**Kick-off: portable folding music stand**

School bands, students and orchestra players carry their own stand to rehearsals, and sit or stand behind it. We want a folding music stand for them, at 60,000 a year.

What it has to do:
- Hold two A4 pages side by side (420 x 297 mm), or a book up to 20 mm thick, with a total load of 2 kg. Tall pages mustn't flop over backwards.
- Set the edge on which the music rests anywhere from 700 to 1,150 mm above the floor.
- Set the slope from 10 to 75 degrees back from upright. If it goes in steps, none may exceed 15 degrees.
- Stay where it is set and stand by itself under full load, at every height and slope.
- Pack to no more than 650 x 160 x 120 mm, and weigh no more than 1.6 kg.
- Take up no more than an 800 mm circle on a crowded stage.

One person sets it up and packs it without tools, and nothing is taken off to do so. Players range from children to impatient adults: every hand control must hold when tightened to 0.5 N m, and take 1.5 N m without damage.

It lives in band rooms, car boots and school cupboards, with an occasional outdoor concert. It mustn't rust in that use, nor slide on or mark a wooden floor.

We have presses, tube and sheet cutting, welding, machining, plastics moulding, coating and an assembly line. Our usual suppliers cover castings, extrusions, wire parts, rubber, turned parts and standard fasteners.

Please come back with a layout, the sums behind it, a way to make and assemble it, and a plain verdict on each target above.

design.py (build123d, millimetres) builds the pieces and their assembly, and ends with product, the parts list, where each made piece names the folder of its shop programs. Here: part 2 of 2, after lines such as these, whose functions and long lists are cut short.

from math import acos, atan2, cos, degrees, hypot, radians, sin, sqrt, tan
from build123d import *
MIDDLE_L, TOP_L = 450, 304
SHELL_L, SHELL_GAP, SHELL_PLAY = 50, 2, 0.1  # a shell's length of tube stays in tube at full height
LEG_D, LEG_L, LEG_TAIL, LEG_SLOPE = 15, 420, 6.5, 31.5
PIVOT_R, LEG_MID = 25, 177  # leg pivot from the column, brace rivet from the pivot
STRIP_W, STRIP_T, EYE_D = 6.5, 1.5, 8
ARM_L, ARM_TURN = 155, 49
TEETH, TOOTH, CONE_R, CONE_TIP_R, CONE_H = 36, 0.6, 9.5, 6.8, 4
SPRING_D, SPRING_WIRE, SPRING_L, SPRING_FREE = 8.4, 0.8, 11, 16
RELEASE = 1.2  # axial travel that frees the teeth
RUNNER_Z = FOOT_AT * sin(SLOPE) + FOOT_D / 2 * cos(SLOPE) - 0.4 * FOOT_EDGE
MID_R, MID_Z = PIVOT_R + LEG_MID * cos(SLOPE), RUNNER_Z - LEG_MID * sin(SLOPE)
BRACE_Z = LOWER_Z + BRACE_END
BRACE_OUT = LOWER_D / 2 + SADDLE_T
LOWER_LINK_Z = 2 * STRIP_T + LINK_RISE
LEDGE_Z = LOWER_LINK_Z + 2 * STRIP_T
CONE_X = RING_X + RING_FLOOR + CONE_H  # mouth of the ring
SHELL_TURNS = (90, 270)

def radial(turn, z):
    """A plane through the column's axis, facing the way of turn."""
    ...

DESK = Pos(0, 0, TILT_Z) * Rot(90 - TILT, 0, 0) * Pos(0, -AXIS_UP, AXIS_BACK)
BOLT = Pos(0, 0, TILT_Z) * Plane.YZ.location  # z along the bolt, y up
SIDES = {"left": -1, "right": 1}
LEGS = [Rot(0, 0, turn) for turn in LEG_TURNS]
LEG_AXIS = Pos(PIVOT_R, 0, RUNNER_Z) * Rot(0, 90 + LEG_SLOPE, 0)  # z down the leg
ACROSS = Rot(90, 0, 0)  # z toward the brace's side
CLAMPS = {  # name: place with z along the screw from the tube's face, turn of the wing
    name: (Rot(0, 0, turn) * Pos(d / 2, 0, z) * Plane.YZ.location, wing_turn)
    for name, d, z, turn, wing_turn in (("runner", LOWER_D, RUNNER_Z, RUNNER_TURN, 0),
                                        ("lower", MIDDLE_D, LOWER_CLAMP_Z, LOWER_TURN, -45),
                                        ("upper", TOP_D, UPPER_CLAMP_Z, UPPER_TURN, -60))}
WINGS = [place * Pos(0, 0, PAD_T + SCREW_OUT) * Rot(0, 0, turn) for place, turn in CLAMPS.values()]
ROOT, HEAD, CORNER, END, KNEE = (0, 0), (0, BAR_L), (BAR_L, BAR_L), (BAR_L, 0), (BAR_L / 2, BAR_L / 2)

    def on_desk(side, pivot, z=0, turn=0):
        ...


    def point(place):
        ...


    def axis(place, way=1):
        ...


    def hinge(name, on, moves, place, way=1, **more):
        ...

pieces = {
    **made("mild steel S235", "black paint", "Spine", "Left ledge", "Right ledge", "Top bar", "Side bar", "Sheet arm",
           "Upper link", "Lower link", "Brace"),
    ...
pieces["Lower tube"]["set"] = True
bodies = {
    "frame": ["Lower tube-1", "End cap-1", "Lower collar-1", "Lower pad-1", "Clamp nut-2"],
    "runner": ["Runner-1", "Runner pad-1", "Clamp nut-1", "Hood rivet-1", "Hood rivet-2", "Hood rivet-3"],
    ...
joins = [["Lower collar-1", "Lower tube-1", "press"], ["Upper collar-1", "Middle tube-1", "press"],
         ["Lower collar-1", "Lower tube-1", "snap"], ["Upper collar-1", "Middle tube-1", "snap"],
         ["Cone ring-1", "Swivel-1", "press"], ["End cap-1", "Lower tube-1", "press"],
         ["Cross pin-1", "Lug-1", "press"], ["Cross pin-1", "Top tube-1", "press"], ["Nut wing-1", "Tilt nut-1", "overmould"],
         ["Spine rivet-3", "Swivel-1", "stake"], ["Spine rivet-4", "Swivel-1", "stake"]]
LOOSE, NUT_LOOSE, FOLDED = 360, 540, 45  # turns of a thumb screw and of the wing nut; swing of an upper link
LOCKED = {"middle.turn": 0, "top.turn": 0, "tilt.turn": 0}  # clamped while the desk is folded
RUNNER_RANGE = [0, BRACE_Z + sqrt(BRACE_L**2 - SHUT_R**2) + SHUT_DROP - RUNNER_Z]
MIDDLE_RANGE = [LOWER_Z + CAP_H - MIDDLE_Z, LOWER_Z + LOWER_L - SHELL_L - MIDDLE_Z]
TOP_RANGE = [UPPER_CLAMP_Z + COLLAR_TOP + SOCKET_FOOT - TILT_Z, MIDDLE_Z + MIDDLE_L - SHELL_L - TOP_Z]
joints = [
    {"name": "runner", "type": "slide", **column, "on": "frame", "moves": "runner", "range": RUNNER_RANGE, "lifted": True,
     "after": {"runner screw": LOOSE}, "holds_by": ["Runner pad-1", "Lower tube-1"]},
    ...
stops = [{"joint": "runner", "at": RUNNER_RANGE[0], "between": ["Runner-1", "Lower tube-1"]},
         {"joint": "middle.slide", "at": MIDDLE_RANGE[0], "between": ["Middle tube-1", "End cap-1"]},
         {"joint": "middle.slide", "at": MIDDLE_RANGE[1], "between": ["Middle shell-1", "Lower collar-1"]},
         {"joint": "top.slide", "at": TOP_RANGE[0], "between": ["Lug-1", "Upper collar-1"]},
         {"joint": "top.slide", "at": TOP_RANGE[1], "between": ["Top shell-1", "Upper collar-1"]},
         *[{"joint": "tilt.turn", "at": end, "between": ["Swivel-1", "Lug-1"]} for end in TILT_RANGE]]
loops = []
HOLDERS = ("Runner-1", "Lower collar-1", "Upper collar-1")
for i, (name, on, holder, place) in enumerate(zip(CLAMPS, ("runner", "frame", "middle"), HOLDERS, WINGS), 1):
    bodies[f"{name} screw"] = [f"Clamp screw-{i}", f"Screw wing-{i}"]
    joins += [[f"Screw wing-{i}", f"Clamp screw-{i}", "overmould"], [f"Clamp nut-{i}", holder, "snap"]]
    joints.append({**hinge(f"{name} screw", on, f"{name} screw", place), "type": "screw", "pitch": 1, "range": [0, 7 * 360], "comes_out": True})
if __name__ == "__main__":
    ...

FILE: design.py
    # A pivot rivet is rolled over its whole stack and has play in every hole; it is listed with one of its pieces
    for i, turn in enumerate(LEGS, 1):
        bodies[f"leg {i}"] = [f"Leg-{i}", f"Foot-{i}", f"Leg rivet-{i}"]
        bodies[f"brace {i}"] = [f"Brace-{i}"]
        joins += [[f"Foot-{i}", f"Leg-{i}", "press"], [f"Leg rivet-{i}", f"Leg-{i}", "stake"],
                  [f"Hood rivet-{i}", "Runner-1", "stake"], [f"Column rivet-{i}", "Lower tube-1", "stake"]]
        joints += [hinge(f"leg {i}", "runner", f"leg {i}", turn * Pos(PIVOT_R, 0, RUNNER_Z) * ACROSS, -1),
                   hinge(f"brace {i}", "frame", f"brace {i}", turn * Pos(0, -BRACE_OUT, BRACE_Z) * ACROSS)]
        pin = turn * Pos(MID_R, -LEG_D / 2, MID_Z) * ACROSS
        loops.append({"between": [f"leg {i}", f"brace {i}"], "at": point(pin), "axis": axis(pin)})

    for i, (name, side) in enumerate(SIDES.items(), 1):
        ledge = f"{name.title()} ledge-1"
        bodies.update({f"{name} ledge": [ledge, f"End rivet-{i}"], f"{name} top bar": [f"Top bar-{i}", f"Corner rivet-{i}"],
                       f"{name} side bar": [f"Side bar-{i}"], f"{name} arm": [f"Sheet arm-{i}"],
                       f"{name} upper link": [f"Upper link-{i}", f"Short rivet-{i + 2}"], f"{name} lower link": [f"Lower link-{i}"]})
        joins += [[f"Short rivet-{i}", "Spine-1", "stake"], [f"Spine rivet-{i}", "Spine-1", "stake"], [f"End rivet-{i}", ledge, "stake"],
                  [f"Corner rivet-{i}", f"Top bar-{i}", "stake"], [f"Short rivet-{i + 2}", f"Upper link-{i}", "stake"]]
        # At FOLDED the ledge stands on the spine; beyond it the two shut links swing on as one. The rivets are clinched to drag.
        joints += [hinge(f"{name} fold", "desk", f"{name} upper link", on_desk(side, HEAD, STRIP_T), -side, range=[-3, 90],
                         after=LOCKED, holds_by=[f"Upper link-{i}", f"Spine rivet-{i}"]),
                   hinge(f"{name} knee", f"{name} upper link", f"{name} lower link", on_desk(side, KNEE, LOWER_LINK_Z), side),
                   hinge(f"{name} ledge", "desk", f"{name} ledge", on_desk(side, ROOT, LEDGE_Z), side),
                   hinge(f"{name} top bar", "desk", f"{name} top bar", on_desk(side, HEAD), side, range=[-87, 150],
                         after={**LOCKED, f"{name} arm": ARM_TURN, f"{name} fold": FOLDED}, holds_by=[f"Top bar-{i}", "Spine-1"]),
                   hinge(f"{name} side bar", f"{name} top bar", f"{name} side bar", on_desk(side, CORNER, 2 * STRIP_T), -side),
                   hinge(f"{name} arm", f"{name} top bar", f"{name} arm", on_desk(side, CORNER, STRIP_T), -side,
                         holds_by=[f"Sheet arm-{i}", f"Top bar-{i}"])]
        pin = on_desk(side, END, LEDGE_Z)
        loops += [{"between": [f"{name} ledge", f"{name} {strip}"], "at": point(pin), "axis": axis(pin)} for strip in ("lower link", "side bar")]

    def put(*copies, way=(0, 0, 1), travel=40):
        return {"put": list(copies), "from": list(way), "travel": travel}

    FRONT, BACK, LEFT, RIGHT, BELOW = axis(DESK), axis(DESK, -1), (-1, 0, 0), (1, 0, 0), (0, 0, -1)
    order = []  # the wings are moulded round their screws and nut, not pushed on
    for i, (name, place) in enumerate(zip(CLAMPS, WINGS), 1):
        order += [{"group": f"{name} screw", "steps": [{"put": [f"Clamp screw-{i}"]}, put(f"Screw wing-{i}", way=axis(place))]},
                  {"group": f"{name} pad", "steps": [{"put": [f"{name.title()} pad-1"]}, put(f"Clamp nut-{i}", way=axis(place))]}]
    # The lug is pinned on before the top tube goes into the column, its socket lying in a half-round anvil that is bored for the pin
    pinning = [put("Lug-1"), put("Cross pin-1", way=RIGHT)]
    # Pad and nut are pressed up into a collar that is already on its inner tube; it is slid up while the shells are laid on
    # Pads and shells go in with their gated ends down
    for i, name, inner, head in ((2, "lower", "Middle", []), (3, "upper", "Top", pinning)):
        aside = {copy: [0, 0, SHELL_L] for copy in (HOLDERS[i - 1], f"{name.title()} pad-1", f"Clamp nut-{i}")}
        order.append({"group": f"{name} stage", "steps": [
            {"put": [f"{inner} tube-1"]}, put(HOLDERS[i - 1], travel=MIDDLE_L), *head, put(f"@{name} pad", way=BELOW, travel=TOP_L),
            *[{**put(f"{inner} shell-{k}", way=axis(radial(turn, 0).location)), "aside": aside} for k, turn in enumerate(SHELL_TURNS, 1)]]})
    desk = [{"put": ["Spine-1"]}, put("Swivel-1", way=BACK), put("Spine rivet-3", "Spine rivet-4", way=FRONT),
            *[put(f"{name}-{i}", way=FRONT) for name in ("Top bar", "Upper link", "Spine rivet", "Sheet arm", "Lower link") for i in (1, 2)],
            put("Short rivet-3", "Short rivet-4", way=FRONT),
            *[put(f"{name}-1", f"{name}-2", way=FRONT) for name in ("Side bar", "Corner rivet")],
            put("Left ledge-1", way=FRONT), put("Right ledge-1", way=FRONT),
            put("Short rivet-1", "Short rivet-2", "End rivet-1", "End rivet-2", way=FRONT), put("Cone ring-1", way=RIGHT)]
    order += [{"group": "desk", "steps": desk},
              {"group": "wing nut", "steps": [{"put": ["Tilt nut-1"]}, put("Nut wing-1", way=RIGHT)]},
              {"put": ["Runner-1"]}, put("Lower tube-1", travel=130), put("@runner pad", way=BELOW, travel=130)]
    for i, turn in enumerate(LEGS, 1):  # riveted before the runner's thumb screw is in
        across, along = axis(turn * ACROSS), axis(turn * LEG_AXIS)
        order += [put(f"Leg-{i}", way=along), put(f"Hood rivet-{i}", way=axis(turn * ACROSS, -1)), put(f"Saddle-{i}", way=across),
                  put(f"Brace-{i}", way=across), put(f"Column rivet-{i}", f"Leg rivet-{i}", way=across), put(f"Foot-{i}", way=along)]
    order += [put("End cap-1", way=BELOW), put("@lower stage", travel=80), put("@upper stage", travel=280),
              *[put(f"@{name} screw", way=axis(place)) for name, place in zip(CLAMPS, WINGS)],
              put("Spring-1", way=LEFT), put("@desk", way=LEFT), put("Tilt bolt-1", way=LEFT), put("Washer-1", way=RIGHT), put("@wing nut", way=RIGHT)]

    product = {
        "name": "Folding tripod music stand", "yearly": 60000,
        "pieces": pieces, "bodies": bodies, "joins": joins, "joints": joints, "loops": loops, "stops": stops, "order": order,
        "springs": [{"copy": "Spring-1", "from": ["desk", point(BOLT * Pos(0, 0, CONE_X - CONE_H))],
                     "to": ["top", point(BOLT * Pos(0, 0, CONE_X - CONE_H + SPRING_L))]}],
        "carries": [{"on": ["Left ledge-1", "Right ledge-1"], "newtons": 20}],
        "spec": {"loads": [{"joint": name, "newton_metres": 1.5} for name in ("runner screw", "lower screw", "upper screw", "wing nut")]},
        "show": [{"move": {"left arm": 100, "right arm": 100, "upper screw": LOOSE, "wing nut": NUT_LOOSE}, "seconds": 0.7},
                 {"move": {"top.slide": 120, "top.turn": 25, "tilt.slide": RELEASE}, "seconds": 0.6},
                 {"move": {"tilt.turn": -20, "left arm": ARM_TURN, "right arm": ARM_TURN}, "seconds": 0.7},
                 {"move": {"left fold": FOLDED, "right fold": FOLDED, "lower screw": LOOSE, "runner screw": LOOSE}, "seconds": 1.2},
                 {"move": {"left top bar": -86, "right top bar": -86}, "seconds": 0.8},
                 {"move": {"tilt.turn": 140, "top.slide": TOP_RANGE[0], "top.turn": 0, "middle.slide": MIDDLE_RANGE[0]}, "seconds": 1.2},
                 {"move": {"runner": RUNNER_RANGE[1]}, "seconds": 1.1}]}
